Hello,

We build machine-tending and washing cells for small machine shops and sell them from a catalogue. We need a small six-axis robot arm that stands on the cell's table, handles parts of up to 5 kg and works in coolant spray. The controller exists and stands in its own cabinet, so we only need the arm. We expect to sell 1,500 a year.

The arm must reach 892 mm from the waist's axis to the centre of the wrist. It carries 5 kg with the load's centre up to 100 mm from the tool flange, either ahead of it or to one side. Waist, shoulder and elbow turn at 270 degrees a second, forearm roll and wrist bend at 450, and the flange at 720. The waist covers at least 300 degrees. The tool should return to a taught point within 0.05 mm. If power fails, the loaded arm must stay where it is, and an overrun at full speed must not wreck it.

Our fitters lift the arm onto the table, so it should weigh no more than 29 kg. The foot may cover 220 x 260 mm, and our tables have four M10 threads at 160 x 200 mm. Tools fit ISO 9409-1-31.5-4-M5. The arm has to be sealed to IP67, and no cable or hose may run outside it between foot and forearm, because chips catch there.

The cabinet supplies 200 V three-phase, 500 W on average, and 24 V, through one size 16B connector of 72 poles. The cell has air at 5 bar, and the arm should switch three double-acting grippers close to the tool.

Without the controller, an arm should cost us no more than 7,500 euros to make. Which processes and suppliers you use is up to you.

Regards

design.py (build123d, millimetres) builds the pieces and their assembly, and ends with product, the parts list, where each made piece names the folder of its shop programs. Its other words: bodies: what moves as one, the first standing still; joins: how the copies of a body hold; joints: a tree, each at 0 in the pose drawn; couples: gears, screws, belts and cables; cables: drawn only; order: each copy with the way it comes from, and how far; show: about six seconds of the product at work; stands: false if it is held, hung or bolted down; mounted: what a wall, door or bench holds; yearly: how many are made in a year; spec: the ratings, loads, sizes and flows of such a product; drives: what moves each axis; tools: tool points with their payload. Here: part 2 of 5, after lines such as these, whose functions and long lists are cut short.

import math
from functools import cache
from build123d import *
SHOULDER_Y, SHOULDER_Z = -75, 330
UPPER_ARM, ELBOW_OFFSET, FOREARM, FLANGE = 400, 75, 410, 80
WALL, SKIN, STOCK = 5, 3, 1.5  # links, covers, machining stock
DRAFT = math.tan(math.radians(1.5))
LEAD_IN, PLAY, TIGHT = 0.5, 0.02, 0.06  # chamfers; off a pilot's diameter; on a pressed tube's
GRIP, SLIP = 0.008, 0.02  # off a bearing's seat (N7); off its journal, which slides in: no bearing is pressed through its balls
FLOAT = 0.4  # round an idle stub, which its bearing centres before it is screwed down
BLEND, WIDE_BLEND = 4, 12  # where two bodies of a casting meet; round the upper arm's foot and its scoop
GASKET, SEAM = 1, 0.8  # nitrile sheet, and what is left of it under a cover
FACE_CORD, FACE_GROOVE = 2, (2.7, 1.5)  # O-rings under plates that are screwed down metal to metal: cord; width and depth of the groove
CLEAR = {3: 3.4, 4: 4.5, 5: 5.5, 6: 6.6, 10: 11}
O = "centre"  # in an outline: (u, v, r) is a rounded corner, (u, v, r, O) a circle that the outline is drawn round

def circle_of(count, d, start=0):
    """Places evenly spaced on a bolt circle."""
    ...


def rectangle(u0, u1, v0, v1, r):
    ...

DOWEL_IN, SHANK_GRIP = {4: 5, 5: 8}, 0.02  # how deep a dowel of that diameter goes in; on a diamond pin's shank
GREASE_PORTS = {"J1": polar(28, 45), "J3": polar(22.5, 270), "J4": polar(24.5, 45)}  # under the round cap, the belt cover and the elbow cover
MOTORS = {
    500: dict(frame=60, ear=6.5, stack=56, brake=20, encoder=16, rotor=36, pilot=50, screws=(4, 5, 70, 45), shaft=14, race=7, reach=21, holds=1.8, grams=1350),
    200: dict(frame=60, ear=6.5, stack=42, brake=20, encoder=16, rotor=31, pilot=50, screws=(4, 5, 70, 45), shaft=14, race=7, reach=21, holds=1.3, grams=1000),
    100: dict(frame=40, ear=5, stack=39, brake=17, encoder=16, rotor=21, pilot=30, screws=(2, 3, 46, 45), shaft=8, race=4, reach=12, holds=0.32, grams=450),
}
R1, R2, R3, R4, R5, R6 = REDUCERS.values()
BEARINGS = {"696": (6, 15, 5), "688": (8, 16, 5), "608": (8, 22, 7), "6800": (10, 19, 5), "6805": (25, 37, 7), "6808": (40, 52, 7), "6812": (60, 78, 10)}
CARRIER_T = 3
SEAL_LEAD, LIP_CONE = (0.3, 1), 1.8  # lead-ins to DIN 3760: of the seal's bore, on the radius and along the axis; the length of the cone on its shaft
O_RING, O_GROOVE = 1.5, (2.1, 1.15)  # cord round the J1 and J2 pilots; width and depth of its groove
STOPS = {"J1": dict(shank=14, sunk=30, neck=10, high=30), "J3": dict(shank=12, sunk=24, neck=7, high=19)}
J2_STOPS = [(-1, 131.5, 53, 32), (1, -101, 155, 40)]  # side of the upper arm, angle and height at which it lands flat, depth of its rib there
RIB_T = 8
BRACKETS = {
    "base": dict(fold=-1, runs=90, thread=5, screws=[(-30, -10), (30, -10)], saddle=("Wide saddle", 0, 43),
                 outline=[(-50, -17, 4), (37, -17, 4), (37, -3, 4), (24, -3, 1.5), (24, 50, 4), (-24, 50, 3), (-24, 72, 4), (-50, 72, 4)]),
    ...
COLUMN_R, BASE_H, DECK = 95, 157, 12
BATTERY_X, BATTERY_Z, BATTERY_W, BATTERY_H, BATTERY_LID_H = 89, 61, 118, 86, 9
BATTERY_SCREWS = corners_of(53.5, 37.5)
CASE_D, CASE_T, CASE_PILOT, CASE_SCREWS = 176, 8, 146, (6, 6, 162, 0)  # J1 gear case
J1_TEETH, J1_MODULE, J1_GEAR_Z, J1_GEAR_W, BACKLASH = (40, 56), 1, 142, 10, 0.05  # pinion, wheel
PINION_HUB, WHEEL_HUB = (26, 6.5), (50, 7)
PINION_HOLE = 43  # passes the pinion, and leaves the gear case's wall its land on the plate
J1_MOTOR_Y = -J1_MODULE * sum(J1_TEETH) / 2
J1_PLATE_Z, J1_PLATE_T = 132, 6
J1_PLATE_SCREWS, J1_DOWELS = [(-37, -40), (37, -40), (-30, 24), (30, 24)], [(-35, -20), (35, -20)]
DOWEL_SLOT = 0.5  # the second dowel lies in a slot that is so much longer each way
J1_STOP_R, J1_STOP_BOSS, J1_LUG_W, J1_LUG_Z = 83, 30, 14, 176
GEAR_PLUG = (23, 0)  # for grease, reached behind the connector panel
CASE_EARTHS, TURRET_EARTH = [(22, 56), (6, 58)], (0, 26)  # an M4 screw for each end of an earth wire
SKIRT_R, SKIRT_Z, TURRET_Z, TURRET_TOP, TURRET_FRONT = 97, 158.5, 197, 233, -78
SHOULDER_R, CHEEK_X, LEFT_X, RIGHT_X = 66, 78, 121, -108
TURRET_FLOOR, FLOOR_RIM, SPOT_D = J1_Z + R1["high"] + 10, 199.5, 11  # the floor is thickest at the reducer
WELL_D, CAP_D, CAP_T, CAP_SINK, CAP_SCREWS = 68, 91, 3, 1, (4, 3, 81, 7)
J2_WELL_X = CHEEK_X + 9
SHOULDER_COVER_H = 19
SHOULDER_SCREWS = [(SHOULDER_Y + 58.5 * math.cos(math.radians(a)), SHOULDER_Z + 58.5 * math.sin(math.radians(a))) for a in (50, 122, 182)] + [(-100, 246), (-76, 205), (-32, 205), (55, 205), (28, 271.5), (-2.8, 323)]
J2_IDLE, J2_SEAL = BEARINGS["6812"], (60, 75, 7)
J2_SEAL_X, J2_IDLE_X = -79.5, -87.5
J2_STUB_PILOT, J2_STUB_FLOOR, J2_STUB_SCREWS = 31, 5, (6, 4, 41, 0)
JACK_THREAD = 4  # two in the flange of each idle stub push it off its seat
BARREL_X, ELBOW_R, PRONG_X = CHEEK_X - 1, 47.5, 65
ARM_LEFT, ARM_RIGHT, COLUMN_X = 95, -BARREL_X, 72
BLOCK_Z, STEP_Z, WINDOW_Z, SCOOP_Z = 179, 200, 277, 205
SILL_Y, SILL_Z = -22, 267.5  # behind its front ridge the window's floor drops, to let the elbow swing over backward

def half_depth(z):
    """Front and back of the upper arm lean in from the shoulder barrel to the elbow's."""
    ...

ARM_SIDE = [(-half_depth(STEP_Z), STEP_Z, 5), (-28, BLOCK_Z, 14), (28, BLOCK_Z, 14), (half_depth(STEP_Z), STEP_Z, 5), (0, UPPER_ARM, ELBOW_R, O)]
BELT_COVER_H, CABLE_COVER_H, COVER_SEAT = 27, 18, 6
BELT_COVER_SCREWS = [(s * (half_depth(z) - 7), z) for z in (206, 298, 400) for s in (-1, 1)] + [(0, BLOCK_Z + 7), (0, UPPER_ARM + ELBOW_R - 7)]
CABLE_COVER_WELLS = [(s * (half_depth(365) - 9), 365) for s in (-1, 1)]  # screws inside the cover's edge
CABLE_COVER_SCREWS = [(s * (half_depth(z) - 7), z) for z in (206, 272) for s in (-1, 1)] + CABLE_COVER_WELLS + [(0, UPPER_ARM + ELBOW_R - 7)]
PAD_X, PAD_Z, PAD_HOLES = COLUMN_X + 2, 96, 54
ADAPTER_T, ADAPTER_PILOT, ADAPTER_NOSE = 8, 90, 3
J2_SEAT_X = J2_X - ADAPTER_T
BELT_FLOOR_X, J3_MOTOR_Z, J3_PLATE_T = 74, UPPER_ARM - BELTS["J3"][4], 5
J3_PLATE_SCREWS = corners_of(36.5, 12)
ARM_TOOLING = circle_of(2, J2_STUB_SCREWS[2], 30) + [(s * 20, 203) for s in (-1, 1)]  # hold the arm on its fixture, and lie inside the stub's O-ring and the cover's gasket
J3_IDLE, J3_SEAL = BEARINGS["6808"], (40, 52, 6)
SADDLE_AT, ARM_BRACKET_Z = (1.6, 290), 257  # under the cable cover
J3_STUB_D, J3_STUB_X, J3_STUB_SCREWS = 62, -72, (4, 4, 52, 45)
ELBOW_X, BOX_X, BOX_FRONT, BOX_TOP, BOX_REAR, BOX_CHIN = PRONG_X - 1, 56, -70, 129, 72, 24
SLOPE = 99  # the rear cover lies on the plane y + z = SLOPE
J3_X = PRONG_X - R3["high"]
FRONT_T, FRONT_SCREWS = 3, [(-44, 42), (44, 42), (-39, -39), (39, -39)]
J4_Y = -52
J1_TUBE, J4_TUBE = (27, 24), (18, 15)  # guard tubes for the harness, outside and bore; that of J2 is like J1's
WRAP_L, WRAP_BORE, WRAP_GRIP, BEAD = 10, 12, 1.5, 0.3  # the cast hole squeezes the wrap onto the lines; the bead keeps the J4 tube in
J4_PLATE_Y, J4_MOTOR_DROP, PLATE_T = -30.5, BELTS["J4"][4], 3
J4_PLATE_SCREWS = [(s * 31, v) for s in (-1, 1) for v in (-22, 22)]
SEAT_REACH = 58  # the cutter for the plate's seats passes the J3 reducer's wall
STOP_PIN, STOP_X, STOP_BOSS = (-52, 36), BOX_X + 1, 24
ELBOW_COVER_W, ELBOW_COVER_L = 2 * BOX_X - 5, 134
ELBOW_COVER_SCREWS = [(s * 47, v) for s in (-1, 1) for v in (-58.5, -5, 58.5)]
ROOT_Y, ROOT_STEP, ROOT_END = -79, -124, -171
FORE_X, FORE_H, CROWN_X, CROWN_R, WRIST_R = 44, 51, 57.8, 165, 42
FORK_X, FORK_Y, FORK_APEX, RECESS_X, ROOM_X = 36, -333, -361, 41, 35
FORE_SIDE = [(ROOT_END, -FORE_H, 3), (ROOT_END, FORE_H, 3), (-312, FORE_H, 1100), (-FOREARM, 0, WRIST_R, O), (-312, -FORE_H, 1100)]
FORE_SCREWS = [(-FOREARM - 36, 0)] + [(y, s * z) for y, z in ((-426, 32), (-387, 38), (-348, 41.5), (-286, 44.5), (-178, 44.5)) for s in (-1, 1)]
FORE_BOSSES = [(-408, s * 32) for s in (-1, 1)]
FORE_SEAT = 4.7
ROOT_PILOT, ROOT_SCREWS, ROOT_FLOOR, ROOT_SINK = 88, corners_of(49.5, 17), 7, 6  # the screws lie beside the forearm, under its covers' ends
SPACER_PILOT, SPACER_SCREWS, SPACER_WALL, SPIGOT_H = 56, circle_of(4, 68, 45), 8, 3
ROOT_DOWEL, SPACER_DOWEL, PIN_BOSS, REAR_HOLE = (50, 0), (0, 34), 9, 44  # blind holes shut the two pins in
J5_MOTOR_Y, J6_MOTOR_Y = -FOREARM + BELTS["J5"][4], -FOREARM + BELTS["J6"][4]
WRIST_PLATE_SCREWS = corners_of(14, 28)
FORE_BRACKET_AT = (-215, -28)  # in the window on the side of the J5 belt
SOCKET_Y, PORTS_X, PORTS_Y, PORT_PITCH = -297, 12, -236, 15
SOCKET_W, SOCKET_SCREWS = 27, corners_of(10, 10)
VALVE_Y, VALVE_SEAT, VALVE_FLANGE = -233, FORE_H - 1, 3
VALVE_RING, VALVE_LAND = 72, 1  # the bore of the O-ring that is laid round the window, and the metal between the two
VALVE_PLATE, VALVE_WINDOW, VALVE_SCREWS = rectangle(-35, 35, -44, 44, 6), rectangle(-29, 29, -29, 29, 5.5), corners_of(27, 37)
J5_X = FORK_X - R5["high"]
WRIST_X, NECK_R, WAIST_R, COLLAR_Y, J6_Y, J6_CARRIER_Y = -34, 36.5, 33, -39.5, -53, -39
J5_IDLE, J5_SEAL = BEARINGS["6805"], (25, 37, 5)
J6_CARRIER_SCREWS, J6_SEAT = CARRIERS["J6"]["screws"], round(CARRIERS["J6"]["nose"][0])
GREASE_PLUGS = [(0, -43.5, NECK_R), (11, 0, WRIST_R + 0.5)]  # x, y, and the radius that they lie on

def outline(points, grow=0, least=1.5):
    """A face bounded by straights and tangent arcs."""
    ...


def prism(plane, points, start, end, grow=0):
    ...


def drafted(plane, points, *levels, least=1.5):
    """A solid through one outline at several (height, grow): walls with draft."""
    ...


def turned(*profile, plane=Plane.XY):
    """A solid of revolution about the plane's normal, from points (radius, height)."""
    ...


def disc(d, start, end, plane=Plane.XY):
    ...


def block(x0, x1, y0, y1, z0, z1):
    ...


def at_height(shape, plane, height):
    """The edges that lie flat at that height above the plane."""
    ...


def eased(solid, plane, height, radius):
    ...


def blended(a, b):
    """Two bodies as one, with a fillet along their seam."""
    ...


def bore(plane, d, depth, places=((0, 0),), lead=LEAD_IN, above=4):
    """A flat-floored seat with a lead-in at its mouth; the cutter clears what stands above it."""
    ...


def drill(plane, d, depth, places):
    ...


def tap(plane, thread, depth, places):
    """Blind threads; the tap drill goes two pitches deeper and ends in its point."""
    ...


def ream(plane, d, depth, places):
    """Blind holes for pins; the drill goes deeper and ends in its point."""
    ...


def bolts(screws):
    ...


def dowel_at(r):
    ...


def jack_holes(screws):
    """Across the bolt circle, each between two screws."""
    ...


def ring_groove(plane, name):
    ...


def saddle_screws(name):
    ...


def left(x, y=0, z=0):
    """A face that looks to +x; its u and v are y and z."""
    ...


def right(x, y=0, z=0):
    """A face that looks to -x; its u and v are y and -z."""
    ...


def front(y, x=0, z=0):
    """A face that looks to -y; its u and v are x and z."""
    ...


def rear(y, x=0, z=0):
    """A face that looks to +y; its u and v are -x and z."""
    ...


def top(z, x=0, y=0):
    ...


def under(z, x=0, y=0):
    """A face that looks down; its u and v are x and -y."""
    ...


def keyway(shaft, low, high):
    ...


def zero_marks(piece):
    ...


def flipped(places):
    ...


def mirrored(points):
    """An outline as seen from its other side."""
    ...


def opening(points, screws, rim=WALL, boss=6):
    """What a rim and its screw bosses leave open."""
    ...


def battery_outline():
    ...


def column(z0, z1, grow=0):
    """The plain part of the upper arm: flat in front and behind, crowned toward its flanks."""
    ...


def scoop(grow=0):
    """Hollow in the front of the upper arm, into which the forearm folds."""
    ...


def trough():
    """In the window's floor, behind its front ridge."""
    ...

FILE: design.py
@cache
def upper_arm_outside():
    """As cast: parted between front and back."""
    edge, pad = PRONG_X + 0.7, PRONG_X - STOCK - 1.3
    window = [(-edge, WINDOW_Z, 4), (edge + 1, WINDOW_Z, 4), (edge + 1, 348, 3), (pad, 353, 3), (pad, 470, 3), (-pad, 470, 3), (-pad, 353, 3), (-edge, 348, 3)]
    with BuildPart() as arm:
        add(prism(Plane.YZ, ARM_SIDE, ARM_RIGHT - STOCK, ARM_LEFT + STOCK))
        for body, radius in ((column(0, STEP_Z + 5), BLEND), (disc(2 * SHOULDER_R, -ARM_LEFT, ARM_LEFT, Plane.YZ), WIDE_BLEND)):
            add(body)
            fillet(arm.edges(Select.NEW), radius)
        add([disc(160, BARREL_X + STOCK, 120, Plane.YZ), disc(160, -120, -BARREL_X - STOCK, Plane.YZ)], mode=Mode.SUBTRACT)
        add(drafted(Plane.XZ, window, (-70, 70 * DRAFT), (0, 0), (70, 70 * DRAFT)), mode=Mode.SUBTRACT)
        add(scoop(), mode=Mode.SUBTRACT)
        fillet(arm.edges(Select.NEW).sort_by(Axis.Z)[0], WIDE_BLEND)
        add(trough(), mode=Mode.SUBTRACT)
        pad_side = rectangle(-PAD_HOLES / 2 - 8, PAD_HOLES / 2 + 8, PAD_Z - 9, PAD_Z + 9, 7)
        add(prism(Plane.YZ, pad_side, COLUMN_X - 3, PAD_X + 4, 1) & drafted(Plane.XZ, rectangle(60, PAD_X + 1, PAD_Z - 9, PAD_Z + 9, 1.5), (-40, 0), (0, 40 * DRAFT), (40, 0), least=1))
    return arm.part


@cache
def upper_arm_room():
    with BuildPart() as block_room:
        ceiling = [(-70, 0, 3), (70, 0, 3), (70, SILL_Z - 4.5, 3), (-1, SILL_Z - 4.5, 12), (SILL_Y, WINDOW_Z - WALL - 1, 3), (-70, WINDOW_Z - WALL - 2, 3)]
        add(prism(Plane.YZ, ARM_SIDE, -PRONG_X - 2, PRONG_X + 1, -WALL) & prism(Plane.YZ, ceiling, -99, 99))
        add(scoop(WALL), mode=Mode.SUBTRACT)
    with BuildPart() as room:
        add(column(0, STEP_Z + 4, -WALL))
        add(disc(2 * (SHOULDER_R - WALL) + 1, -BARREL_X + 7, J2_SEAT_X, Plane.YZ))
        add(disc(2 * SHOULDER_R + 2, J2_SEAT_X - 12, BARREL_X, Plane.YZ), mode=Mode.SUBTRACT)
        add(disc(J2_STUB_SCREWS[2] + 14.5, -BARREL_X, -BARREL_X + 9, Plane.YZ), mode=Mode.SUBTRACT)
        add(disc(ADAPTER_PILOT - 2 * STOCK, 0, BARREL_X, Plane.YZ))
        add(disc(R2["d"] + 2 - 2 * STOCK, J2_SEAT_X + STOCK, BARREL_X + 10, Plane.YZ))
        add(disc(J2_STUB_PILOT - 2 * STOCK, -BARREL_X - 10, 0, Plane.YZ))
        add(block(COLUMN_X - 10, COLUMN_X, -PAD_HOLES / 2 - 7, PAD_HOLES / 2 + 7, PAD_Z - 7, PAD_Z + 7), mode=Mode.SUBTRACT)
        add([prism(Plane.YZ, rectangle(s * half_depth(z) - deep, s * half_depth(z) + deep, z - RIB_T / 2, z + RIB_T / 2, 3), -COLUMN_X, COLUMN_X) for s, _, z, deep in J2_STOPS], mode=Mode.SUBTRACT)
        add(block_room.part)
        add(prism(left(0, 0, J3_MOTOR_Z), rectangle(-31.5, 31.5, -33.5, 33.5, 8), 40, ARM_LEFT))  # for the J3 motor
        add(prism(left(0, 0, J3_MOTOR_Z), rectangle(-44, 44, -20, 30, 8), ARM_RIGHT - 10, -40))  # for the harness
        extrude(left(BELT_FLOOR_X + STOCK) * opening(ARM_SIDE, BELT_COVER_SCREWS), amount=ARM_LEFT - BELT_FLOOR_X + 10)
    return room.part


def make_upper_arm():
    elbow_left, elbow_right = left(BELT_FLOOR_X, 0, UPPER_ARM), right(J3_STUB_X, 0, UPPER_ARM)
    with BuildPart() as arm:
        add(upper_arm_outside())
        add(upper_arm_room(), mode=Mode.SUBTRACT)
        # both ends of the shoulder barrel: J2 drive on the left, stub shaft on the right
        add([disc(140, BARREL_X, 90, Plane.YZ), disc(140, -90, -BARREL_X, Plane.YZ)], mode=Mode.SUBTRACT)
        bore(left(BARREL_X), R2["d"] + 2, BARREL_X - J2_SEAT_X)
        bore(left(J2_SEAT_X), ADAPTER_PILOT, 12)
        drill(left(J2_SEAT_X), 5, 12, bolts(R2["fixed"]))
        bore(right(-BARREL_X), J2_STUB_PILOT, 9)
        drill(right(-BARREL_X), 4, 9, bolts(J2_STUB_SCREWS))
        drill(right(-BARREL_X), CLEAR[5], 11, flipped(ARM_TOOLING))
        ring_groove(right(-BARREL_X), "J2 stub")
        # cover faces, and the inner faces of the prongs
        add([block(ARM_LEFT, 120, -70, 70, 150, 460), block(-120, ARM_RIGHT, -70, 70, 150, 460), block(-PRONG_X, PRONG_X, -70, 70, 340, 460)], mode=Mode.SUBTRACT)
        tap(left(ARM_LEFT), 4, 8, BELT_COVER_SCREWS)
        tap(right(ARM_RIGHT), 4, 6.5, flipped(CABLE_COVER_SCREWS))
        tap(arm_saddle(), 3, 6, saddle_screws("Harness saddle"))
        tap(right(ARM_RIGHT, 0, ARM_BRACKET_Z), 3, 6, BRACKETS["upper arm"]["screws"])
        # seats for the J3 motor's plate, the input carrier and the stub shaft
        add(prism(left(0, 0, J3_MOTOR_Z), j3_plate_seat(), BELT_FLOOR_X, BELT_FLOOR_X + 3), mode=Mode.SUBTRACT)
        drill(left(BELT_FLOOR_X, 0, J3_MOTOR_Z), 4, 9, J3_PLATE_SCREWS)
        bore(left(BELT_FLOOR_X + STOCK, 0, UPPER_ARM), R3["out"] + 1, STOCK, lead=0)
        bore(elbow_left, R3["centre"], 10)
        drill(elbow_left, CLEAR[4], 10, bolts(R3["driven"]))
        drill(elbow_left, R3["pin"][0], 10, dowel_at(R3))
        drill(elbow_left, 6, 10, [GREASE_PORTS["J3"]])
        bore(right(ARM_RIGHT, 0, UPPER_ARM), J3_STUB_D + 1, J3_STUB_X - ARM_RIGHT, lead=0)
        bore(elbow_right, J3_IDLE[0] + FLOAT, 8)
        drill(elbow_right, 4, 8, bolts(J3_STUB_SCREWS))
        # pad for the user's brackets, and the seat that the J3 stop pin meets
        add(block(PAD_X, 80, -45, 45, PAD_Z - 15, PAD_Z + 15), mode=Mode.SUBTRACT)
        tap(left(PAD_X, 0, PAD_Z), 4, 7, [(s * PAD_HOLES / 2, 0) for s in (-1, 1)])
        add(prism(front(-half_depth(362) + 3.5), stop_seat(), 0, 10), mode=Mode.SUBTRACT)
        zero_marks("upper arm")
    return arm.part


def arm_saddle():
    return right(ARM_RIGHT, *SADDLE_AT)


def j3_plate_seat():
    return rectangle(-43, 43, -36, 36, 16)


def stop_seat():
    return rectangle(PRONG_X - 10, PRONG_X + 13, 346, 380, 5.5)


# ================================================================ elbow housing
ELBOW_SIDE = [(BOX_FRONT - STOCK, BOX_CHIN, 4), (-45.5, BOX_CHIN - 1, 10), (-46, -8, 3), (24, -38, 3), (BOX_REAR, 6, 16), (BOX_REAR, SLOPE - BOX_REAR + 2 * STOCK, 4), (SLOPE - BOX_TOP + 2 * STOCK, BOX_TOP, 4), (BOX_FRONT - STOCK, BOX_TOP, 4)]
COVER_MIDDLE = (SLOPE - BOX_TOP + BOX_REAR) / 2
ELBOW_COVER_PLANE = Plane((0, COVER_MIDDLE, SLOPE - COVER_MIDDLE), x_dir=(-1, 0, 0), z_dir=(0, 1, 1))


def elbow_cover_outline():
    return rectangle(-ELBOW_COVER_W / 2, ELBOW_COVER_W / 2, -ELBOW_COVER_L / 2, ELBOW_COVER_L / 2, 6)


def chin(grow=0):
    """The front of the housing narrows under J4: the two corners that it loses."""
    corner = prism(Plane.XZ, [(BOX_X - 32, BOX_CHIN - 10, 2), (BOX_X + 9, BOX_CHIN - 10, 2), (BOX_X + 9, BOX_CHIN + 28, 2)], 12, 90, grow)
    return [corner, corner.mirror(Plane.YZ)]


@cache
def elbow_outside():
    """As cast: parted in the middle, and drawn along J3."""
    end = ELBOW_X + STOCK
    with BuildPart() as elbow:
        add(drafted(Plane.YZ, ELBOW_SIDE, (-BOX_X, 0), (0, BOX_X * DRAFT), (BOX_X, 0)))
        for x in (-BOX_X, BOX_X):
            fillet(at_height(elbow.part, Plane.YZ, x), 2.5)
        add(chin(), mode=Mode.SUBTRACT)
        add(turned((0, -end), (ELBOW_R, -end), (ELBOW_R + end * DRAFT, 0), (ELBOW_R, end), (0, end), plane=Plane.YZ))
        add(turned((0, BOX_X - 30), (STOP_BOSS / 2 + 0.5, BOX_X - 30), (STOP_BOSS / 2 - 0.5, STOP_X + STOCK), (0, STOP_X + STOCK), plane=left(0, *STOP_PIN)))
    return elbow.part


@cache
def elbow_room():
    j4 = front(0, z=ELBOW_OFFSET)
    inside = [(J4_Y + 8, BOX_CHIN + 2, 4), (-20, -10, 4), (22, -31, 4), (BOX_REAR - WALL, 8, 6), (BOX_REAR - WALL, SLOPE - BOX_REAR - 7, 3), (SLOPE - BOX_TOP - 7, BOX_TOP - WALL, 3), (J4_Y + 8, BOX_TOP - WALL, 4)]
    with BuildPart() as room:
        add(prism(Plane.YZ, inside, -BOX_X + WALL, BOX_X - WALL))
        add(chin(WALL), mode=Mode.SUBTRACT)
        add(disc(STOP_BOSS + 1, STOP_X - STOPS["J3"]["sunk"] - 7, BOX_X, left(0, *STOP_PIN)), mode=Mode.SUBTRACT)
        add(disc(2 * (ELBOW_R - WALL), -ELBOW_X + 16, J3_X, Plane.YZ))
        add(disc(2 * ELBOW_R + 2, J3_X - 12, ELBOW_X, Plane.YZ), mode=Mode.SUBTRACT)
        add(disc(J3_IDLE[1] + 12, -ELBOW_X, -ELBOW_X + 16, Plane.YZ), mode=Mode.SUBTRACT)
        add([prism(front(0, z=ELBOW_OFFSET), rectangle(s * 42 - 17, s * 42 + 17, v - 5, v + 5, 4.5), -J4_PLATE_Y - STOCK, 50) for s in (-1, 1) for v in (-22, 22)], mode=Mode.SUBTRACT)
        extrude(ELBOW_COVER_PLANE.offset(-16) * opening(elbow_cover_outline(), ELBOW_COVER_SCREWS, 6, 6), amount=28)
        add([ELBOW_COVER_PLANE * Pos(*p) * disc(12, -11, 0) for p in ELBOW_COVER_SCREWS], mode=Mode.SUBTRACT)
        add(disc(J3_IDLE[1] - 7, -ELBOW_X - 10, -20, Plane.YZ))
        add([disc(20, -J4_Y - 12, -BOX_FRONT - 9, front(0, s * 40, ELBOW_OFFSET + 38)) for s in (-1, 1)])
        add(disc(R4["pilot"] - 2 * STOCK, -J4_Y - 8.5, 60, j4))
        add(disc(R4["d"] + 1 - 2 * STOCK, -J4_Y + STOCK, 85, j4))
    with BuildPart() as well:
        add(disc(R3["d"] + 1 - 2 * STOCK, J3_X + STOCK, ELBOW_X + 10, Plane.YZ))
        add(disc(R3["pilot"] - 2 * STOCK, J3_X - R3["sunk"] + 0.5, J3_X + 5, Plane.YZ))
    return room.part, well.part


def make_elbow_housing():
    face, seat = front(BOX_FRONT, z=ELBOW_OFFSET), front(J4_Y, z=ELBOW_OFFSET)
    with BuildPart() as elbow:
        add(elbow_outside())
        add(list(elbow_room()), mode=Mode.SUBTRACT)
        # J3: reducer on the left, bearing and seal on the right
        split(bisect_by=left(ELBOW_X), keep=Keep.BOTTOM)
        split(bisect_by=left(-ELBOW_X), keep=Keep.TOP)
        bore(left(ELBOW_X), R3["d"] + 1, ELBOW_X - J3_X)
        bore(left(J3_X), R3["pilot"], R3["sunk"] + 1)
        tap(left(J3_X), 4, 8, bolts(R3["fixed"]))
        drill(left(J3_X), 10, 13, [(0, 0)])  # lets a driver reach the wave generator's screw
        bore(left(STOP_X + STOCK, *STOP_PIN), STOP_BOSS + 1, STOCK, lead=0)
        ream(left(STOP_X), STOPS["J3"]["shank"], STOPS["J3"]["sunk"] + 0.5, [STOP_PIN])
        bore(right(-ELBOW_X), J3_IDLE[1] - GRIP, J3_SEAL[2] + J3_IDLE[2] + 1)
        # J4: reducer and front plate
        split(bisect_by=front(BOX_FRONT), keep=Keep.BOTTOM)
        bore(face, R4["d"] + 1, J4_Y - BOX_FRONT)
        bore(seat, R4["pilot"], 8)
        drill(seat, 3, 8.5, bolts(R4["fixed"]))
        tap(face, 3, 6, FRONT_SCREWS)
        ring_groove(face, "Front plate")
        # rear: cover face, and the seats of the J4 motor's plate
        split(bisect_by=ELBOW_COVER_PLANE, keep=Keep.BOTTOM)
        tap(ELBOW_COVER_PLANE, 4, 6.5, ELBOW_COVER_SCREWS)
        add([prism(rear(J4_PLATE_Y, z=ELBOW_OFFSET), j4_plate_seat(s), 0, SEAT_REACH) for s in (-1, 1)], mode=Mode.SUBTRACT)
        tap(rear(J4_PLATE_Y, z=ELBOW_OFFSET), 3, 6.5, J4_PLATE_SCREWS)
        zero_marks("elbow")
    return elbow.part


def j4_plate_seat(side):
    return rectangle(side * 27 - 11, side * 27 + 11, -35, 35, 10.5)


# ================================================================ forearm
def crowned(half_h=FORE_H, crown=CROWN_X):
    """Section of the forearm over its covers: flat above and below, with crowned flanks."""
    edge = crown - half_h ** 2 / (2 * CROWN_R)
    apex = edge + half_h ** 2 / CROWN_R * 0.54
    return [(edge, -half_h, 5), (apex, 0, CROWN_R * 0.9), (edge, half_h, 5), (-edge, half_h, 5), (-apex, 0, CROWN_R * 0.9), (-edge, -half_h, 5)]


ROOT_SECTION = crowned(FORE_H, CROWN_X + 1.5)


def root_bosses(start, end, places=ROOT_SCREWS):
    """They carry the long screws or the pin, and run out into the flanks."""
    return [prism(Plane.XZ, [(u, v, 6, O), (math.copysign(CROWN_X + 4, u), v, 8, O)], start, end) for u, v in places]


@cache
def root_outside():
    """As cast: parted at its front face, and drawn along J4."""
    long = ROOT_Y - ROOT_STEP
    with BuildPart() as root:
        add(eased(drafted(Plane.XZ, ROOT_SECTION, (-ROOT_Y, -0.2 - long * DRAFT), (-ROOT_STEP + STOCK, -0.2)), Plane.XZ, -ROOT_Y, 2.5))
    return root.part


@cache
def root_room():
    floor = -ROOT_Y + SPIGOT_H + ROOT_FLOOR
    with BuildPart() as room:
        add(eased(prism(Plane.XZ, ROOT_SECTION, floor - 3.5, -ROOT_STEP - WALL, -WALL - 0.5), Plane.XZ, floor - 3.5, 1.2))
        add([disc(R4["out"] + 10, 0, floor + STOCK, Plane.XZ), *root_bosses(-ROOT_STEP - 16, -ROOT_STEP), *root_bosses(-ROOT_STEP - PIN_BOSS, -ROOT_STEP, [ROOT_DOWEL])], mode=Mode.SUBTRACT)
        add(disc(ROOT_PILOT - 2 * STOCK, floor + 10, -ROOT_STEP + 20, Plane.XZ))
        add(disc(15, -ROOT_Y - 12, floor + 12, Plane.XZ))
    return room.part


def make_forearm_root():
    floor = front(ROOT_Y - SPIGOT_H - ROOT_FLOOR)
    with BuildPart() as root:
        add(root_outside())
        add(root_room(), mode=Mode.SUBTRACT)
        split(bisect_by=front(ROOT_STEP), keep=Keep.BOTTOM)
        bore(front(ROOT_STEP), ROOT_PILOT, SPIGOT_H + 1)
        tap(front(ROOT_STEP), 5, 11, ROOT_SCREWS)
        bore(floor.offset(STOCK), R4["out"] + 2, STOCK, lead=0)
        bore(floor, J4_TUBE[0], 12, lead=0)
        drill(floor, CLEAR[4], 12, bolts(R4["driven"]))
        bore(rear(ROOT_Y), R4["out"], SPIGOT_H)
        drill(floor, R4["pin"][0], 8, dowel_at(R4))
        ream(front(ROOT_STEP), 4, DOWEL_IN[4], [ROOT_DOWEL])
        zero_marks("root")
    return root.part


def spigot_face(y, d):
    """What is milled off a rear face, which leaves a spigot with its lead-in."""
    r = d / 2 - PLAY
    return block(-70, 70, y, 0, -70, 70).cut(turned((0, -1), (r, -1), (r, SPIGOT_H - LEAD_IN), (r - LEAD_IN, SPIGOT_H), (0, SPIGOT_H), plane=rear(y)))


@cache
def spacer_outside():
    """As cast: parted at its rear face, and drawn along J4."""
    long = ROOT_STEP - ROOT_END + STOCK
    with BuildPart() as spacer:
        add(drafted(Plane.XZ, ROOT_SECTION, (-ROOT_STEP - STOCK, 1), (-ROOT_END + STOCK, 1 - long * DRAFT)))
        add(turned((0, -1), (ROOT_PILOT / 2 + STOCK + 0.2, -1), (ROOT_PILOT / 2 + STOCK, SPIGOT_H), (0, SPIGOT_H), plane=rear(ROOT_STEP + STOCK)))
    return spacer.part


@cache
def spacer_room():
    wall = -ROOT_END - SPACER_WALL - STOCK
    with BuildPart() as room:
        add(prism(Plane.XZ, ROOT_SECTION, -ROOT_STEP + WALL, wall, -WALL + 0.5))
        add(root_bosses(-ROOT_STEP, -ROOT_END) + root_bosses(-ROOT_STEP, PIN_BOSS - ROOT_STEP, [ROOT_DOWEL]), mode=Mode.SUBTRACT)
        add([disc(ROOT_PILOT - 8, -ROOT_STEP - 20, wall, Plane.XZ), disc(SPACER_PILOT - 2 * STOCK, wall, -ROOT_END + 20, Plane.XZ)])
    return room.part


def make_forearm_spacer():
    """Gives the long reach. The forearm is screwed to it from behind, and both come off the root together."""
    face, wall = front(ROOT_END), rear(ROOT_END + SPACER_WALL)
    with BuildPart() as spacer:
        add(spacer_outside())
        add([spacer_room(), spigot_face(ROOT_STEP, ROOT_PILOT)], mode=Mode.SUBTRACT)
        split(bisect_by=face, keep=Keep.BOTTOM)
        bore(wall.offset(STOCK), ROOT_PILOT - 10, STOCK, lead=0)
        drill(wall, CLEAR[5], SPACER_WALL, SPACER_SCREWS)
        bore(face, SPACER_PILOT, SPACER_WALL)
        bore(face, 9.5, ROOT_SINK, ROOT_SCREWS, lead=0)
        drill(face, CLEAR[5], ROOT_STEP - ROOT_END, ROOT_SCREWS)
        for side in (rear(ROOT_STEP, *ROOT_DOWEL), front(ROOT_END, *SPACER_DOWEL)):
            ream(side, 4, DOWEL_IN[4] + 0.3, [(0, 0)])
    return spacer.part


def fork(grow=0):
    """The gap for the wrist body; its root is a ridge that the J6 ring passes at full pitch."""
    edge, idle, pad, lean = FORK_X + 0.6, WRIST_X - 1.6, FORK_X - STOCK - 1.2, (FORK_Y - FORK_APEX) / FORE_H
    wires = []
    for z in (-FORE_H - 3, 0, FORE_H + 3):
        out, back = abs(z) * DRAFT + grow, FORK_APEX + abs(z) * lean + grow * 1.15
        plan = [(idle - out, -470, 2), (pad + out, -470, 2), (pad + out, -378, 2), (edge + out, -374, 2), (edge + out, back, 4), (idle - out, back, 4)]
        wires.append((top(z) * outline(plan)).outer_wire())
    return Solid.make_loft(wires, ruled=True)


@cache
def forearm_outside():
    """As cast: parted between top and bottom."""
    side = [(ROOT_END + SPIGOT_H + STOCK, -FORE_H, 1.5), (ROOT_END + SPIGOT_H + STOCK, FORE_H, 1.5), *FORE_SIDE[2:]]
    with BuildPart() as arm:
        add(prism(Plane.YZ, side, -FORE_X - STOCK, FORE_X + STOCK))
        add(fork(), mode=Mode.SUBTRACT)
    return arm.part


def motor_window(y):
    return rectangle(y - 23, y + 23, -21.5, 21.5, 4)


@cache
def forearm_room():
    service = rectangle(-224, ROOT_END - 12, -36, 36, 8)
    with BuildPart() as room:
        add(prism(Plane.XZ, rectangle(-ROOM_X, ROOM_X, -FORE_H + WALL, FORE_H - WALL, 11), -ROOT_END + 9, 370) & prism(Plane.YZ, FORE_SIDE, -50, 50, -WALL + 0.5))
        add(fork(WALL), mode=Mode.SUBTRACT)
        add([prism(top(0, 0, VALVE_Y), [(u, v, 5, O), (math.copysign(ROOM_X, u), v, 5, O)], VALVE_SEAT - 9, FORE_H) for u, v in VALVE_SCREWS], mode=Mode.SUBTRACT)  # keep the threads blind
        add(disc(REAR_HOLE, -ROOT_END - 14, -ROOT_END + 12, Plane.XZ))
        add(prism(Plane.YZ, service, -FORE_X - 10, FORE_X + 10))
        add(prism(Plane.YZ, motor_window(J5_MOTOR_Y), 0, FORE_X + 10))
        add(prism(Plane.YZ, motor_window(J6_MOTOR_Y), -FORE_X - 10, 0))
    return room.part


def fore_recess():
    return [(ROOT_END + 1, -FORE_H, 20), (ROOT_END + 1, FORE_H, 20), *FORE_SIDE[2:]]


def socket_outline():
    return rectangle(-SOCKET_W / 2, SOCKET_W / 2, -SOCKET_W / 2, SOCKET_W / 2, 3)


def make_forearm():
    with BuildPart() as arm:
        add(forearm_outside())
        add(forearm_room(), mode=Mode.SUBTRACT)
        split(bisect_by=left(FORE_X), keep=Keep.BOTTOM)
        split(bisect_by=left(-FORE_X), keep=Keep.TOP)
        # rear face with its spigot
        add(spigot_face(ROOT_END, SPACER_PILOT), mode=Mode.SUBTRACT)
        drill(rear(ROOT_END), 5, 9, SPACER_SCREWS)
        ream(rear(ROOT_END), 4, DOWEL_IN[4], [SPACER_DOWEL])
        # both flanks: belt recess, cover screws, motor plate, bore on J5
        add(block(0, FORK_X, -470, -370, -60, 60), mode=Mode.SUBTRACT)
        for face, sign, motor_y in ((left, 1, J5_MOTOR_Y), (right, -1, J6_MOTOR_Y)):
            rim, floor = face(sign * FORE_X), face(sign * RECESS_X)
            add(prism(floor, fore_recess(), 0, 5, -11), mode=Mode.SUBTRACT)
            drill(rim, 3, 10, [p for p in FORE_SCREWS if p[0] < FORK_Y])
            tap(rim, 3, 6, [p for p in FORE_SCREWS if p[0] > FORK_Y])
            drill(face(sign * RECESS_X, motor_y), 3, 6, WRIST_PLATE_SCREWS)
            bore(face(sign * RECESS_X, -FOREARM), R5["centre"] + (PLAY if sign > 0 else FLOAT), 7)
            drill(face(sign * RECESS_X, -FOREARM), CLEAR[4] if sign > 0 else 4, 7, bolts(R5["driven"]))
        drill(left(RECESS_X, -FOREARM), R5["pin"][0], 7, dowel_at(R5))
        drill(left(RECESS_X, *FORE_BRACKET_AT), 3, 6, flipped(BRACKETS["forearm"]["screws"]))
        zero_marks("forearm")
        # top: tool socket, and the seat and window of the valves
        socket, valves = top(FORE_H - 1, 0, SOCKET_Y), top(VALVE_SEAT, 0, VALVE_Y)
        add(prism(socket, socket_outline(), 0, 3, 0.5), mode=Mode.SUBTRACT)
        bore(socket, 20, 6, lead=0)
        drill(socket, 3, 6, SOCKET_SCREWS)
        add([prism(valves, VALVE_PLATE, 0, 5, 0.5), prism(valves, VALVE_WINDOW, -6, 0)], mode=Mode.SUBTRACT)
        add(prism(valves, VALVE_WINDOW, -FACE_GROOVE[1], 1, VALVE_LAND + FACE_GROOVE[0]) - prism(valves, VALVE_WINDOW, -FACE_GROOVE[1], 1, VALVE_LAND), mode=Mode.SUBTRACT)
        tap(valves, 3, 6, VALVE_SCREWS)
    return arm.part


# ================================================================ wrist body
@cache
def wrist_outside():
    """As cast: parted in the plane of J5 and J6."""
    with BuildPart() as neck:
        add(blended(disc(2 * WRIST_R + 1, -50, 50, Plane.YZ), disc(2 * WAIST_R, 0, -J6_Y, Plane.XZ)))
        add(block(J5_X + STOCK, 60, -60, 60, -60, 60), mode=Mode.SUBTRACT)
        add(turned((0, 0), (WAIST_R, 0), (WAIST_R, -COLLAR_Y - 2), (NECK_R, -COLLAR_Y), (NECK_R, -J6_Y + STOCK), (0, -J6_Y + STOCK), plane=Plane.XZ))
        flats = rectangle(WRIST_X + 0.2, -WRIST_X, -70, -10, 2)
        add(drafted(Plane.XY, flats, (-45, -45 * DRAFT), (0, 0), (45, -45 * DRAFT)), mode=Mode.INTERSECT)
        add(disc(R5["d"] + 3, J5_X + STOCK, 50, Plane.YZ), mode=Mode.SUBTRACT)
    with BuildPart() as wrist:
        add(disc(2 * WRIST_R + 1, WRIST_X - STOCK, J5_X + STOCK, Plane.YZ))
        add(neck.part)
    return wrist.part


@cache
def wrist_room():
    with BuildPart() as room:
        add(disc(R5["pilot"] - 2 * STOCK, WRIST_X + 16, 50, Plane.YZ))
        add(disc(J5_IDLE[1] - 5, WRIST_X - 12, 0, Plane.YZ))
        add(disc(J6_SEAT - 2 * STOCK, 0, 70, Plane.XZ))
        add(disc(40 - 2 * STOCK, -J6_CARRIER_Y + STOCK, 70, Plane.XZ))
    return room.part

def make_wrist_body():
    with BuildPart() as wrist:
        add(wrist_outside())
        add(wrist_room(), mode=Mode.SUBTRACT)
        # J5: reducer on one side, bearing and seal on the other
        add(disc(R5["d"] + 3, J5_X, 50, Plane.YZ), mode=Mode.SUBTRACT)
        bore(left(J5_X), R5["pilot"], R5["sunk"] + 0.5)
        tap(left(J5_X), 3, 8, bolts(R5["fixed"]))
        split(bisect_by=left(WRIST_X), keep=Keep.TOP)
        bore(right(WRIST_X), J5_IDLE[1] - GRIP, J5_SEAL[2] + J5_IDLE[2] + 1)
        # J6: reducer, and behind it the carrier of its input shaft
        split(bisect_by=front(J6_Y), keep=Keep.BOTTOM)
        bore(front(J6_Y), R6["pilot"], R6["sunk"] + 0.5)
        tap(front(J6_Y), 3, 6, bolts(R6["fixed"]))
        bore(front(J6_Y), 40, J6_CARRIER_Y - J6_Y, lead=0)
        bore(front(J6_CARRIER_Y), J6_SEAT, 13)
        tap(front(J6_CARRIER_Y), 3, 6, bolts(J6_CARRIER_SCREWS))
        for x, y, r in GREASE_PLUGS:
            drill(top(r, x, y), 6, 18, [(0, 0)])
        zero_marks("wrist")
    return wrist.part


# ================================================================ covers: built with their rim on z = 0, stock below it
def notch(points, place, r):
    """Plan of a screw's pocket, open toward the nearest edge; a well is shut all round."""
    at = Vector(*place)
    way = (outline(points).outer_wire().distance_to_with_closest_points(at)[1] - at).normalized() * (0.5 if place in flipped(CABLE_COVER_WELLS) else 14)
    return [(*place, r, O), (at.X + way.X, at.Y + way.Y, r, O)]


def shelled(outer, inner, points, screws, seat, high, pocket):
    """A cover as cast, and the room under it: pockets for the screws outside, bosses under them inside."""
    with BuildPart() as outside:
        add(outer)
        add([drafted(Plane.XY, notch(points, p, pocket), (seat, 0), (high + 2, high * DRAFT * 1.5)) for p in screws], mode=Mode.SUBTRACT)
    with BuildPart() as room:
        add(inner)
        add([drafted(Plane.XY, notch(points, p, pocket + SKIN - 0.4), (-STOCK - 3, 0), (high + 2, high * DRAFT * 2)) for p in screws], mode=Mode.SUBTRACT)
    return outside.part, room.part


def faceted(points, high, bevel, rise, wall=0):
    """Steep sides, a bevel and a flat top, with rounded creases."""
    knee, low = high - rise - wall * 0.7, -STOCK - (2 if wall else 0)
    solid = drafted(Plane.XY, points, (low, -wall - low * 0.08), (knee, -wall - knee * 0.08), (high - wall, -wall * 0.7 - knee * 0.08 - bevel), least=6)
    return solid.fillet(5 - wall, at_height(solid, Plane.XY, knee) + at_height(solid, Plane.XY, high - wall))


def faceted_cover(points, screws, high, bevel, rise, seat=COVER_SEAT, pocket=4.6):
    return shelled(faceted(points, high, bevel, rise), faceted(points, high, bevel, rise, SKIN), points, screws, seat, high, pocket)


def machined_cover(casting, screws, thread=4):
    with BuildPart() as cover:
        add(casting[0])
        add(casting[1], mode=Mode.SUBTRACT)
        split(bisect_by=Plane.XY, keep=Keep.TOP)
        drill(under(0), CLEAR[thread], 12, flipped(screws))
    return cover.part


@cache
def belt_cover_casting():
    return faceted_cover(ARM_SIDE, BELT_COVER_SCREWS, BELT_COVER_H, 16, 6, pocket=6)


def make_belt_cover():
    return machined_cover(belt_cover_casting(), BELT_COVER_SCREWS)


@cache
def cable_cover_casting():
    return faceted_cover(mirrored(ARM_SIDE), flipped(CABLE_COVER_SCREWS), CABLE_COVER_H, 12, 6)


def make_cable_cover():
    return machined_cover(cable_cover_casting(), flipped(CABLE_COVER_SCREWS))


def shoulder_outline():
    """The right cheek's edge, as its draft leaves it at the cover face."""
    inset = (-RIGHT_X - CHEEK_X) * DRAFT
    return [(-84 + inset, TURRET_Z + inset, 9), (64 - inset, TURRET_Z + inset, 9), (64 - inset, 226 - inset / 3, 14), (SHOULDER_Y, SHOULDER_Z, SHOULDER_R - inset, O)]


@cache
def shoulder_cover_casting():
    return faceted_cover(mirrored(shoulder_outline()), flipped(SHOULDER_SCREWS), SHOULDER_COVER_H, 8, 7)


def make_shoulder_cover():
    return machined_cover(shoulder_cover_casting(), flipped(SHOULDER_SCREWS))


@cache
def battery_lid_casting():
    return faceted_cover(battery_outline(), BATTERY_SCREWS, BATTERY_LID_H, 12, 4, 3, 6.5)


def make_battery_lid():
    return machined_cover(battery_lid_casting(), BATTERY_SCREWS)


def elbow_cap(wall=0):
    """A corner cap: level in front, then sloping down to the upright back."""
    end, low = ELBOW_COVER_L / 2 + 9, -STOCK - (2 if wall else 0)
    profile = [(-end, -20, 2), (end, -20, 2), (end, -4, 2), (52, 22, 8), (-30, 43, 8), (-end, -4, 2)]
    cap = drafted(Plane.XY, elbow_cover_outline(), (low, -wall - low * 0.06), (45, -wall - 45 * 0.06), least=5) & prism(Plane.YZ, profile, -60, 60, -wall)
    roof = [f for f in cap.faces() if f.normal_at().Z > 0.5]
    return cap.fillet(3.5 - wall * 0.7, [e for f in roof for e in f.edges() if sum(e in g.edges() for g in roof) == 1])


@cache
def elbow_cover_casting():
    return shelled(elbow_cap(), elbow_cap(SKIN), elbow_cover_outline(), ELBOW_COVER_SCREWS, 4, 43, 4.4)


def make_elbow_cover():
    return machined_cover(elbow_cover_casting(), ELBOW_COVER_SCREWS)


def crown(high):
    return Solid.make_cylinder(CROWN_R, 400, Plane((-500, 0, high - CROWN_R), x_dir=(0, 0, -1), z_dir=(1, 0, 0)))


def fore_outline():
    return [(ROOT_END - 0.4, -FORE_H, 2), (ROOT_END - 0.4, FORE_H, 2), *FORE_SIDE[2:]]


@cache
def forearm_cover_casting():
    """Crowned across, bevelled round its tip, square where it meets the spacer."""
    high = CROWN_X - FORE_X - SEAM
    longer = [(ROOT_END + 30, -FORE_H, 2), (ROOT_END + 30, FORE_H, 2), *FORE_SIDE[2:]]
    with BuildPart() as outside:
        add(drafted(Plane.XY, longer, (-STOCK, 0), (2.6, -0.25), (high + 2, -4.5)))
        add(crown(high), mode=Mode.INTERSECT)
        face = outside.faces().filter_by(GeomType.CYLINDER).sort_by(SortBy.AREA)[-1]
        fillet([e for e in face.edges() if e.bounding_box().min.X < ROOT_END], 2)
        add(drafted(Plane.XY, rectangle(-480, ROOT_END - 0.3, -70, 70, 2), (-STOCK - 1, 0), (high + 2, -0.5)), mode=Mode.INTERSECT)
        add([drafted(Plane.XY, notch(fore_outline(), p, 3.1), (FORE_SEAT, 0), (high + 1, 0.3)) for p in FORE_SCREWS], mode=Mode.SUBTRACT)
        add([turned((0, 4), (4.8, 4), (4, high - 2), (0, high - 2), plane=top(0, *p)) for p in FORE_BOSSES])
    with BuildPart() as room:
        add(drafted(Plane.XY, fore_recess(), (-STOCK - 2, -9.5), (high, -11.5)))
        add(crown(high - SKIN + 0.3), mode=Mode.INTERSECT)
        add([turned((0, -5), (5.7, -5), (6.2, high), (0, high), plane=top(0, *p)) for p in FORE_SCREWS], mode=Mode.SUBTRACT)
        add([turned((0, 1), (4, 1), (4.4, high), (0, high), plane=top(0, *p)) for p in FORE_BOSSES], mode=Mode.SUBTRACT)  # keep the threads blind
    return outside.part, room.part


def make_forearm_cover():
    with BuildPart() as cover:
        add(machined_cover(forearm_cover_casting(), FORE_SCREWS, 3))
        tap(top(CROWN_X - FORE_X - SEAM - 2), 3, 5, FORE_BOSSES)
    return cover.part


# ================================================================ J1 gear stage
def gear_wall():
    (a, b, c, d) = [(*p, 7, O) for p in J1_PLATE_SCREWS]
    return [b, d, (0, 0, 36, O), c, a, (0, J1_MOTOR_Y, 24.5, O)]


def gear_pocket():
    pinion, wheel = (J1_MODULE * (n / 2 + 1) for n in J1_TEETH)
    return [(0, J1_MOTOR_Y, pinion + 1, O), (0, 0, wheel + 1.5, O)]


CASE_FOOT, CASE_SPIGOT, CASE_ROOF = J1_PLATE_Z + J1_PLATE_T - BASE_H, -4, -3  # the gear case's z = 0 lies on the base


@cache
def gear_case_casting():
    """Parted at the top face; the gear pocket is drawn with the lower half."""
    high, low = CASE_T + STOCK, CASE_FOOT - STOCK
    with BuildPart() as case:
        add(turned((0, CASE_SPIGOT), (CASE_PILOT / 2 + STOCK, CASE_SPIGOT), (CASE_PILOT / 2 + STOCK + 0.1, -STOCK), (CASE_D / 2, -STOCK), (CASE_D / 2 + 0.3, high), (0, high)))
        add(drafted(Plane.XY, gear_wall(), (low, 0), (CASE_SPIGOT, 0.4)))
        add(drafted(Plane.XY, gear_pocket(), (low, -STOCK), (CASE_ROOF - STOCK, -STOCK - 0.5)), mode=Mode.SUBTRACT)
        add(turned((0, low), (28.5, low), (27.5, high), (0, high)), mode=Mode.SUBTRACT)
    return case.part


def stop_notch():
    """Leaves the stop pin room to bend."""
    return rectangle(-15, 15, J1_STOP_R - 7.5, CASE_D, 10)


def make_gear_case():
    foot = under(CASE_FOOT)
    with BuildPart() as case:
        add(gear_case_casting())
        split(bisect_by=top(CASE_T), keep=Keep.BOTTOM)
        split(bisect_by=top(CASE_FOOT), keep=Keep.TOP)
        add(disc(2 * CASE_D, CASE_SPIGOT, 0) - disc(CASE_PILOT - 2 * PLAY, CASE_SPIGOT, 0), mode=Mode.SUBTRACT)
        add(prism(Plane.XY, gear_pocket(), CASE_FOOT, CASE_ROOF), mode=Mode.SUBTRACT)
        bore(top(CASE_T), R1["pilot"] + 2 * O_GROOVE[0], O_GROOVE[1], lead=0)
        bore(top(CASE_T), R1["pilot"], R1["sunk"] + 0.5, lead=0)
        bore(top(CASE_T), 2 * gear_pocket()[1][2], 20, lead=0)
        drill(top(CASE_T), 5, CASE_T - CASE_SPIGOT, bolts(R1["fixed"]))
        add(prism(top(0), stop_notch(), 0, CASE_T), mode=Mode.SUBTRACT)
        bore(under(CASE_SPIGOT), SPOT_D, 1, flipped(CASE_EARTHS), lead=0)
        tap(under(CASE_SPIGOT + 1), 4, 7.5, flipped(CASE_EARTHS))
        drill(top(CASE_T), CLEAR[6], CASE_T, bolts(CASE_SCREWS))
        tap(foot, 5, 11.5, flipped(J1_PLATE_SCREWS))
        ream(foot, 4, 6, flipped(J1_DOWELS))
    return case.part


def j1_plate_outline():
    half = [(32, -80, 10), (32, -56, 3), (45, -47, 6), (38, 32, 8)]
    return half + [(0, 39, 40)] + [(-u, v, r) for u, v, r in reversed(half)]


def motor_holes(watts, at=(0, 0), turn=0):
    count, _, circle, first = MOTORS[watts]["screws"]
    return [(at[0] + u, at[1] + v) for u, v in circle_of(count, circle, first + turn)]


def dowel_slot():
    return [(s * DOWEL_SLOT, 0, 2, O) for s in (-1, 1)]


def make_j1_motor_plate():
    face = top(J1_PLATE_T)
    with BuildPart() as plate:
        add(prism(Plane.XY, j1_plate_outline(), 0, J1_PLATE_T))
        bore(under(0), MOTORS[500]["pilot"], 3, flipped([(0, J1_MOTOR_Y)]))
        bore(face, PINION_HOLE, J1_PLATE_T, [(0, J1_MOTOR_Y)], lead=0)
        drill(face, 6, J1_PLATE_T, [GEAR_PLUG])
        bore(face, J1_TUBE[0], J1_PLATE_T, lead=0)
        drill(face, 5, J1_PLATE_T, motor_holes(500, (0, J1_MOTOR_Y)))
        drill(face, CLEAR[5], J1_PLATE_T, J1_PLATE_SCREWS)
        drill(face, 4, J1_PLATE_T, J1_DOWELS[:1])
        add(prism(top(0, *J1_DOWELS[1]), dowel_slot(), 0, J1_PLATE_T), mode=Mode.SUBTRACT)
    return plate.part


def involute(teeth, module):
    """The face of a spur gear, with a tooth on +x."""
    pitch, angle = module * teeth / 2, math.radians(20)
    base, root, tip = pitch * math.cos(angle), pitch - 1.25 * module, pitch + module
    roll = lambda r: math.tan(math.acos(min(1, base / r))) - math.acos(min(1, base / r))
    half = lambda r: (math.pi * module / 2 - BACKLASH) / (2 * pitch) + roll(pitch) - roll(r)
    at = lambda r, a: Vector(r * math.cos(a), r * math.sin(a))
    edges, step = [], 2 * math.pi / teeth
    for a in (k * step for k in range(teeth)):
        edges += [Edge.make_three_point_arc(*(at(r, a - half(r)) for r in (root, pitch, tip))), Edge.make_line(at(tip, a - half(tip)), at(tip, a + half(tip)))]
        edges += [Edge.make_three_point_arc(*(at(r, a + half(r)) for r in (tip, pitch, root))), Edge.make_line(at(root, a + half(root)), at(root, a + step - half(root)))]
    return Face(Wire(edges))


def gear_profile(teeth, hole, hub):
    """Teeth from z = 0 up, and the hub above them."""
    tip, r, high = J1_MODULE * (teeth / 2 + 1), hole / 2, J1_GEAR_W + hub[1]
    return [(r + LEAD_IN, 0), (tip, 0), (tip, J1_GEAR_W), (hub[0] / 2, J1_GEAR_W), (hub[0] / 2, high), (r + LEAD_IN, high), (r, high - LEAD_IN), (r, LEAD_IN)]


def spur_gear(teeth, hole, hub):
    with BuildPart() as gear:
        add(turned(*gear_profile(teeth, hole, hub)))
        add(Solid.extrude(involute(teeth, J1_MODULE), (0, 0, 2 * J1_GEAR_W)), mode=Mode.INTERSECT)
        add(keyway(hole, 0, 2 * J1_GEAR_W), mode=Mode.SUBTRACT)
        drill(left(hub[0] / 2, 0, J1_GEAR_W + hub[1] / 2), 4, hub[0] / 2, [(0, 0)])
    return gear.part


def make_j1_pinion():
    return spur_gear(J1_TEETH[0], MOTORS[500]["shaft"], PINION_HUB)


def make_j1_wheel():
    return spur_gear(J1_TEETH[1], R1["shaft"], WHEEL_HUB)


def tube_profile(tube, below, above, wall=None):
    """A guard tube for the harness: its collar stands on z = 0, and a bead may catch behind the wall."""
    r, hole = (tube[0] + TIGHT) / 2, tube[1] / 2
    upper = [(r, 2), (r, above)] if above > 2 else []
    bead = [(r, -wall - 2), (r + BEAD, -wall - 0.4), (r + BEAD, -wall - 0.15), (r, -wall - 0.15)] if wall else []
    return [(hole + 0.7, -below), (r - LEAD_IN, -below), (r, LEAD_IN - below), *bead, (r, 0), (r + 3, 0), (r + 3, 2), *upper, (hole + 0.7, above), (hole, above - 0.7), (hole, 0.7 - below)]


J1_TUBE_PROFILE = tube_profile(J1_TUBE, J1_PLATE_T, TURRET_FLOOR - 1 - J1_PLATE_Z - J1_PLATE_T)
J2_TUBE_PROFILE = tube_profile(J1_TUBE, J2_STUB_FLOOR + 5, 2)
J4_TUBE_PROFILE = tube_profile(J4_TUBE, J4_PLATE_Y + PLATE_T - ROOT_Y + SPIGOT_H + ROOT_FLOOR, 2, ROOT_FLOOR)


def make_j1_guard_tube():
    with BuildPart() as tube:
        add(turned(*J1_TUBE_PROFILE))
    return tube.part


def make_j2_guard_tube():
    with BuildPart() as tube:
        add(turned(*J2_TUBE_PROFILE))
    return tube.part


def make_j4_guard_tube():
    with BuildPart() as tube:
        add(turned(*J4_TUBE_PROFILE))
    return tube.part


def nose(d, length):
    """The end and the flank of a pilot that points to -z, with its lead-in."""
    return [(d / 2 - LEAD_IN, -length), (d / 2, LEAD_IN - length), (d / 2, 0)]


def adapter_profile():
    hole, seat, groove, floor = MOTORS[500]["pilot"] / 2, R2["pilot"] / 2, ADAPTER_T - O_GROOVE[1], ADAPTER_T - R2["sunk"] - 0.5
    outside = [(hole + LEAD_IN, -ADAPTER_NOSE), *nose(ADAPTER_PILOT - PLAY, ADAPTER_NOSE), (R2["d"] / 2, 0), (R2["d"] / 2, ADAPTER_T)]
    return outside + [(seat + O_GROOVE[0], ADAPTER_T), (seat + O_GROOVE[0], groove), (seat, groove), (seat, floor), (hole, floor), (hole, LEAD_IN - ADAPTER_NOSE)]


def make_j2_motor_adapter():
    with BuildPart() as adapter:
        add(turned(*adapter_profile()))
        drill(top(ADAPTER_T), CLEAR[5], ADAPTER_T, bolts(R2["fixed"]))
        drill(under(-ADAPTER_NOSE), 5, ADAPTER_T, motor_holes(500))
    return adapter.part


def plug_profile():
    long = J2_WELL_X - CHEEK_X + 6
    return [(0, -long), *nose(R2["centre"] - PLAY, long), (WELL_D / 2 - 1, 0), (WELL_D / 2 - 1, CARRIER_T), (0, CARRIER_T)]


def make_j2_centring_plug():
    """Centres the reducer in the cheek, shuts its grease and its dowel in, and bears the screws' heads."""
    with BuildPart() as plug:
        add(turned(*plug_profile()))
        drill(top(CARRIER_T), CLEAR[5], CARRIER_T, bolts(R2["driven"]))
        drill(top(CARRIER_T), 6, 20, [(0, 0)])
    return plug.part


def j2_stub_profile():
    r, hole, lip = (J2_IDLE[0] - SLIP) / 2, J1_TUBE[0] / 2, -J2_IDLE_X + J2_IDLE[2] - BARREL_X + 0.5  # the lip stays clear of the bearing
    outside = [(hole + LEAD_IN, -4), *nose(J2_STUB_PILOT - FLOAT, 4), (r - LEAD_IN, 0), (r, 1.5), (r, lip), (r + 2.5, lip), (r + 2.5, lip + 2)]
    return outside + [(r - 4, lip + 2), (r - 5, lip + 1), (r - 5, J2_STUB_FLOOR), (hole + LEAD_IN, J2_STUB_FLOOR), (hole, J2_STUB_FLOOR - LEAD_IN), (hole, LEAD_IN - 4)]


def make_j2_stub_shaft():
    with BuildPart() as stub:
        add(turned(*j2_stub_profile()))
        drill(top(J2_STUB_FLOOR), CLEAR[4], J2_STUB_FLOOR, bolts(J2_STUB_SCREWS))
        drill(top(J2_STUB_FLOOR), JACK_THREAD, J2_STUB_FLOOR, jack_holes(J2_STUB_SCREWS))
    return stub.part


def j3_stub_profile():
    long, hole = -J3_STUB_X - ELBOW_X + J3_SEAL[2] + J3_IDLE[2] + 1, J3_IDLE[0] / 2 - 4
    return [(hole + 1, -long), *nose(J3_IDLE[0] - SLIP, long), (J3_STUB_D / 2, 0), (J3_STUB_D / 2, CARRIER_T), (hole + 1, CARRIER_T), (hole, CARRIER_T - 1), (hole, 1 - long)]


def make_j3_stub_shaft():
    with BuildPart() as stub:
        add(turned(*j3_stub_profile()))
        drill(top(CARRIER_T), CLEAR[4], CARRIER_T, bolts(J3_STUB_SCREWS))
        drill(top(CARRIER_T), JACK_THREAD, CARRIER_T, jack_holes(J3_STUB_SCREWS))
    return stub.part


def bearing_spans(c):
    """The bearings in the nose and at the other end: size, from and to."""
    (near, far), low = c["bearings"], -c["nose"][1]
    return [(near, low, low + BEARINGS[near][2]), (far, c["high"] - BEARINGS[far][2], c["high"])]


def seal_z(c):
    """The seal's lip side lies next to the bearing in the nose."""
    return bearing_spans(c)[0][2] + 0.5


def carrier_profile(c):
    """A flanged sleeve with a bearing seat at each end. The seal goes in through the nose, over a lead-in and against a shoulder."""
    (d, long), high, ((_, _, step), (_, floor, _)) = c["nose"], c["high"], bearing_spans(c)
    near, far = ((BEARINGS[size][1] - GRIP) / 2 for size in c["bearings"])
    neck = [(far + 3, CARRIER_T), (far + 3, high)] * (high > CARRIER_T)
    middle = [(round(near) - 1, floor), (round(near) - 1, step)]
    if c["seal"]:
        r, back = c["seal"][1] / 2, seal_z(c) + c["seal"][2]
        middle = [(r - 1, floor), (r - 1, back), (r, back), (r, step + SEAL_LEAD[1]), (r + SEAL_LEAD[0], step)]
    outside = [(near + 0.3, -long), *nose(d, long), (c["flange"] / 2, 0), (c["flange"] / 2, CARRIER_T), *neck]
    return outside + [(far + 0.3, high), (far, high - 0.3), (far, floor), *middle, (near, step), (near, 0.3 - long)]
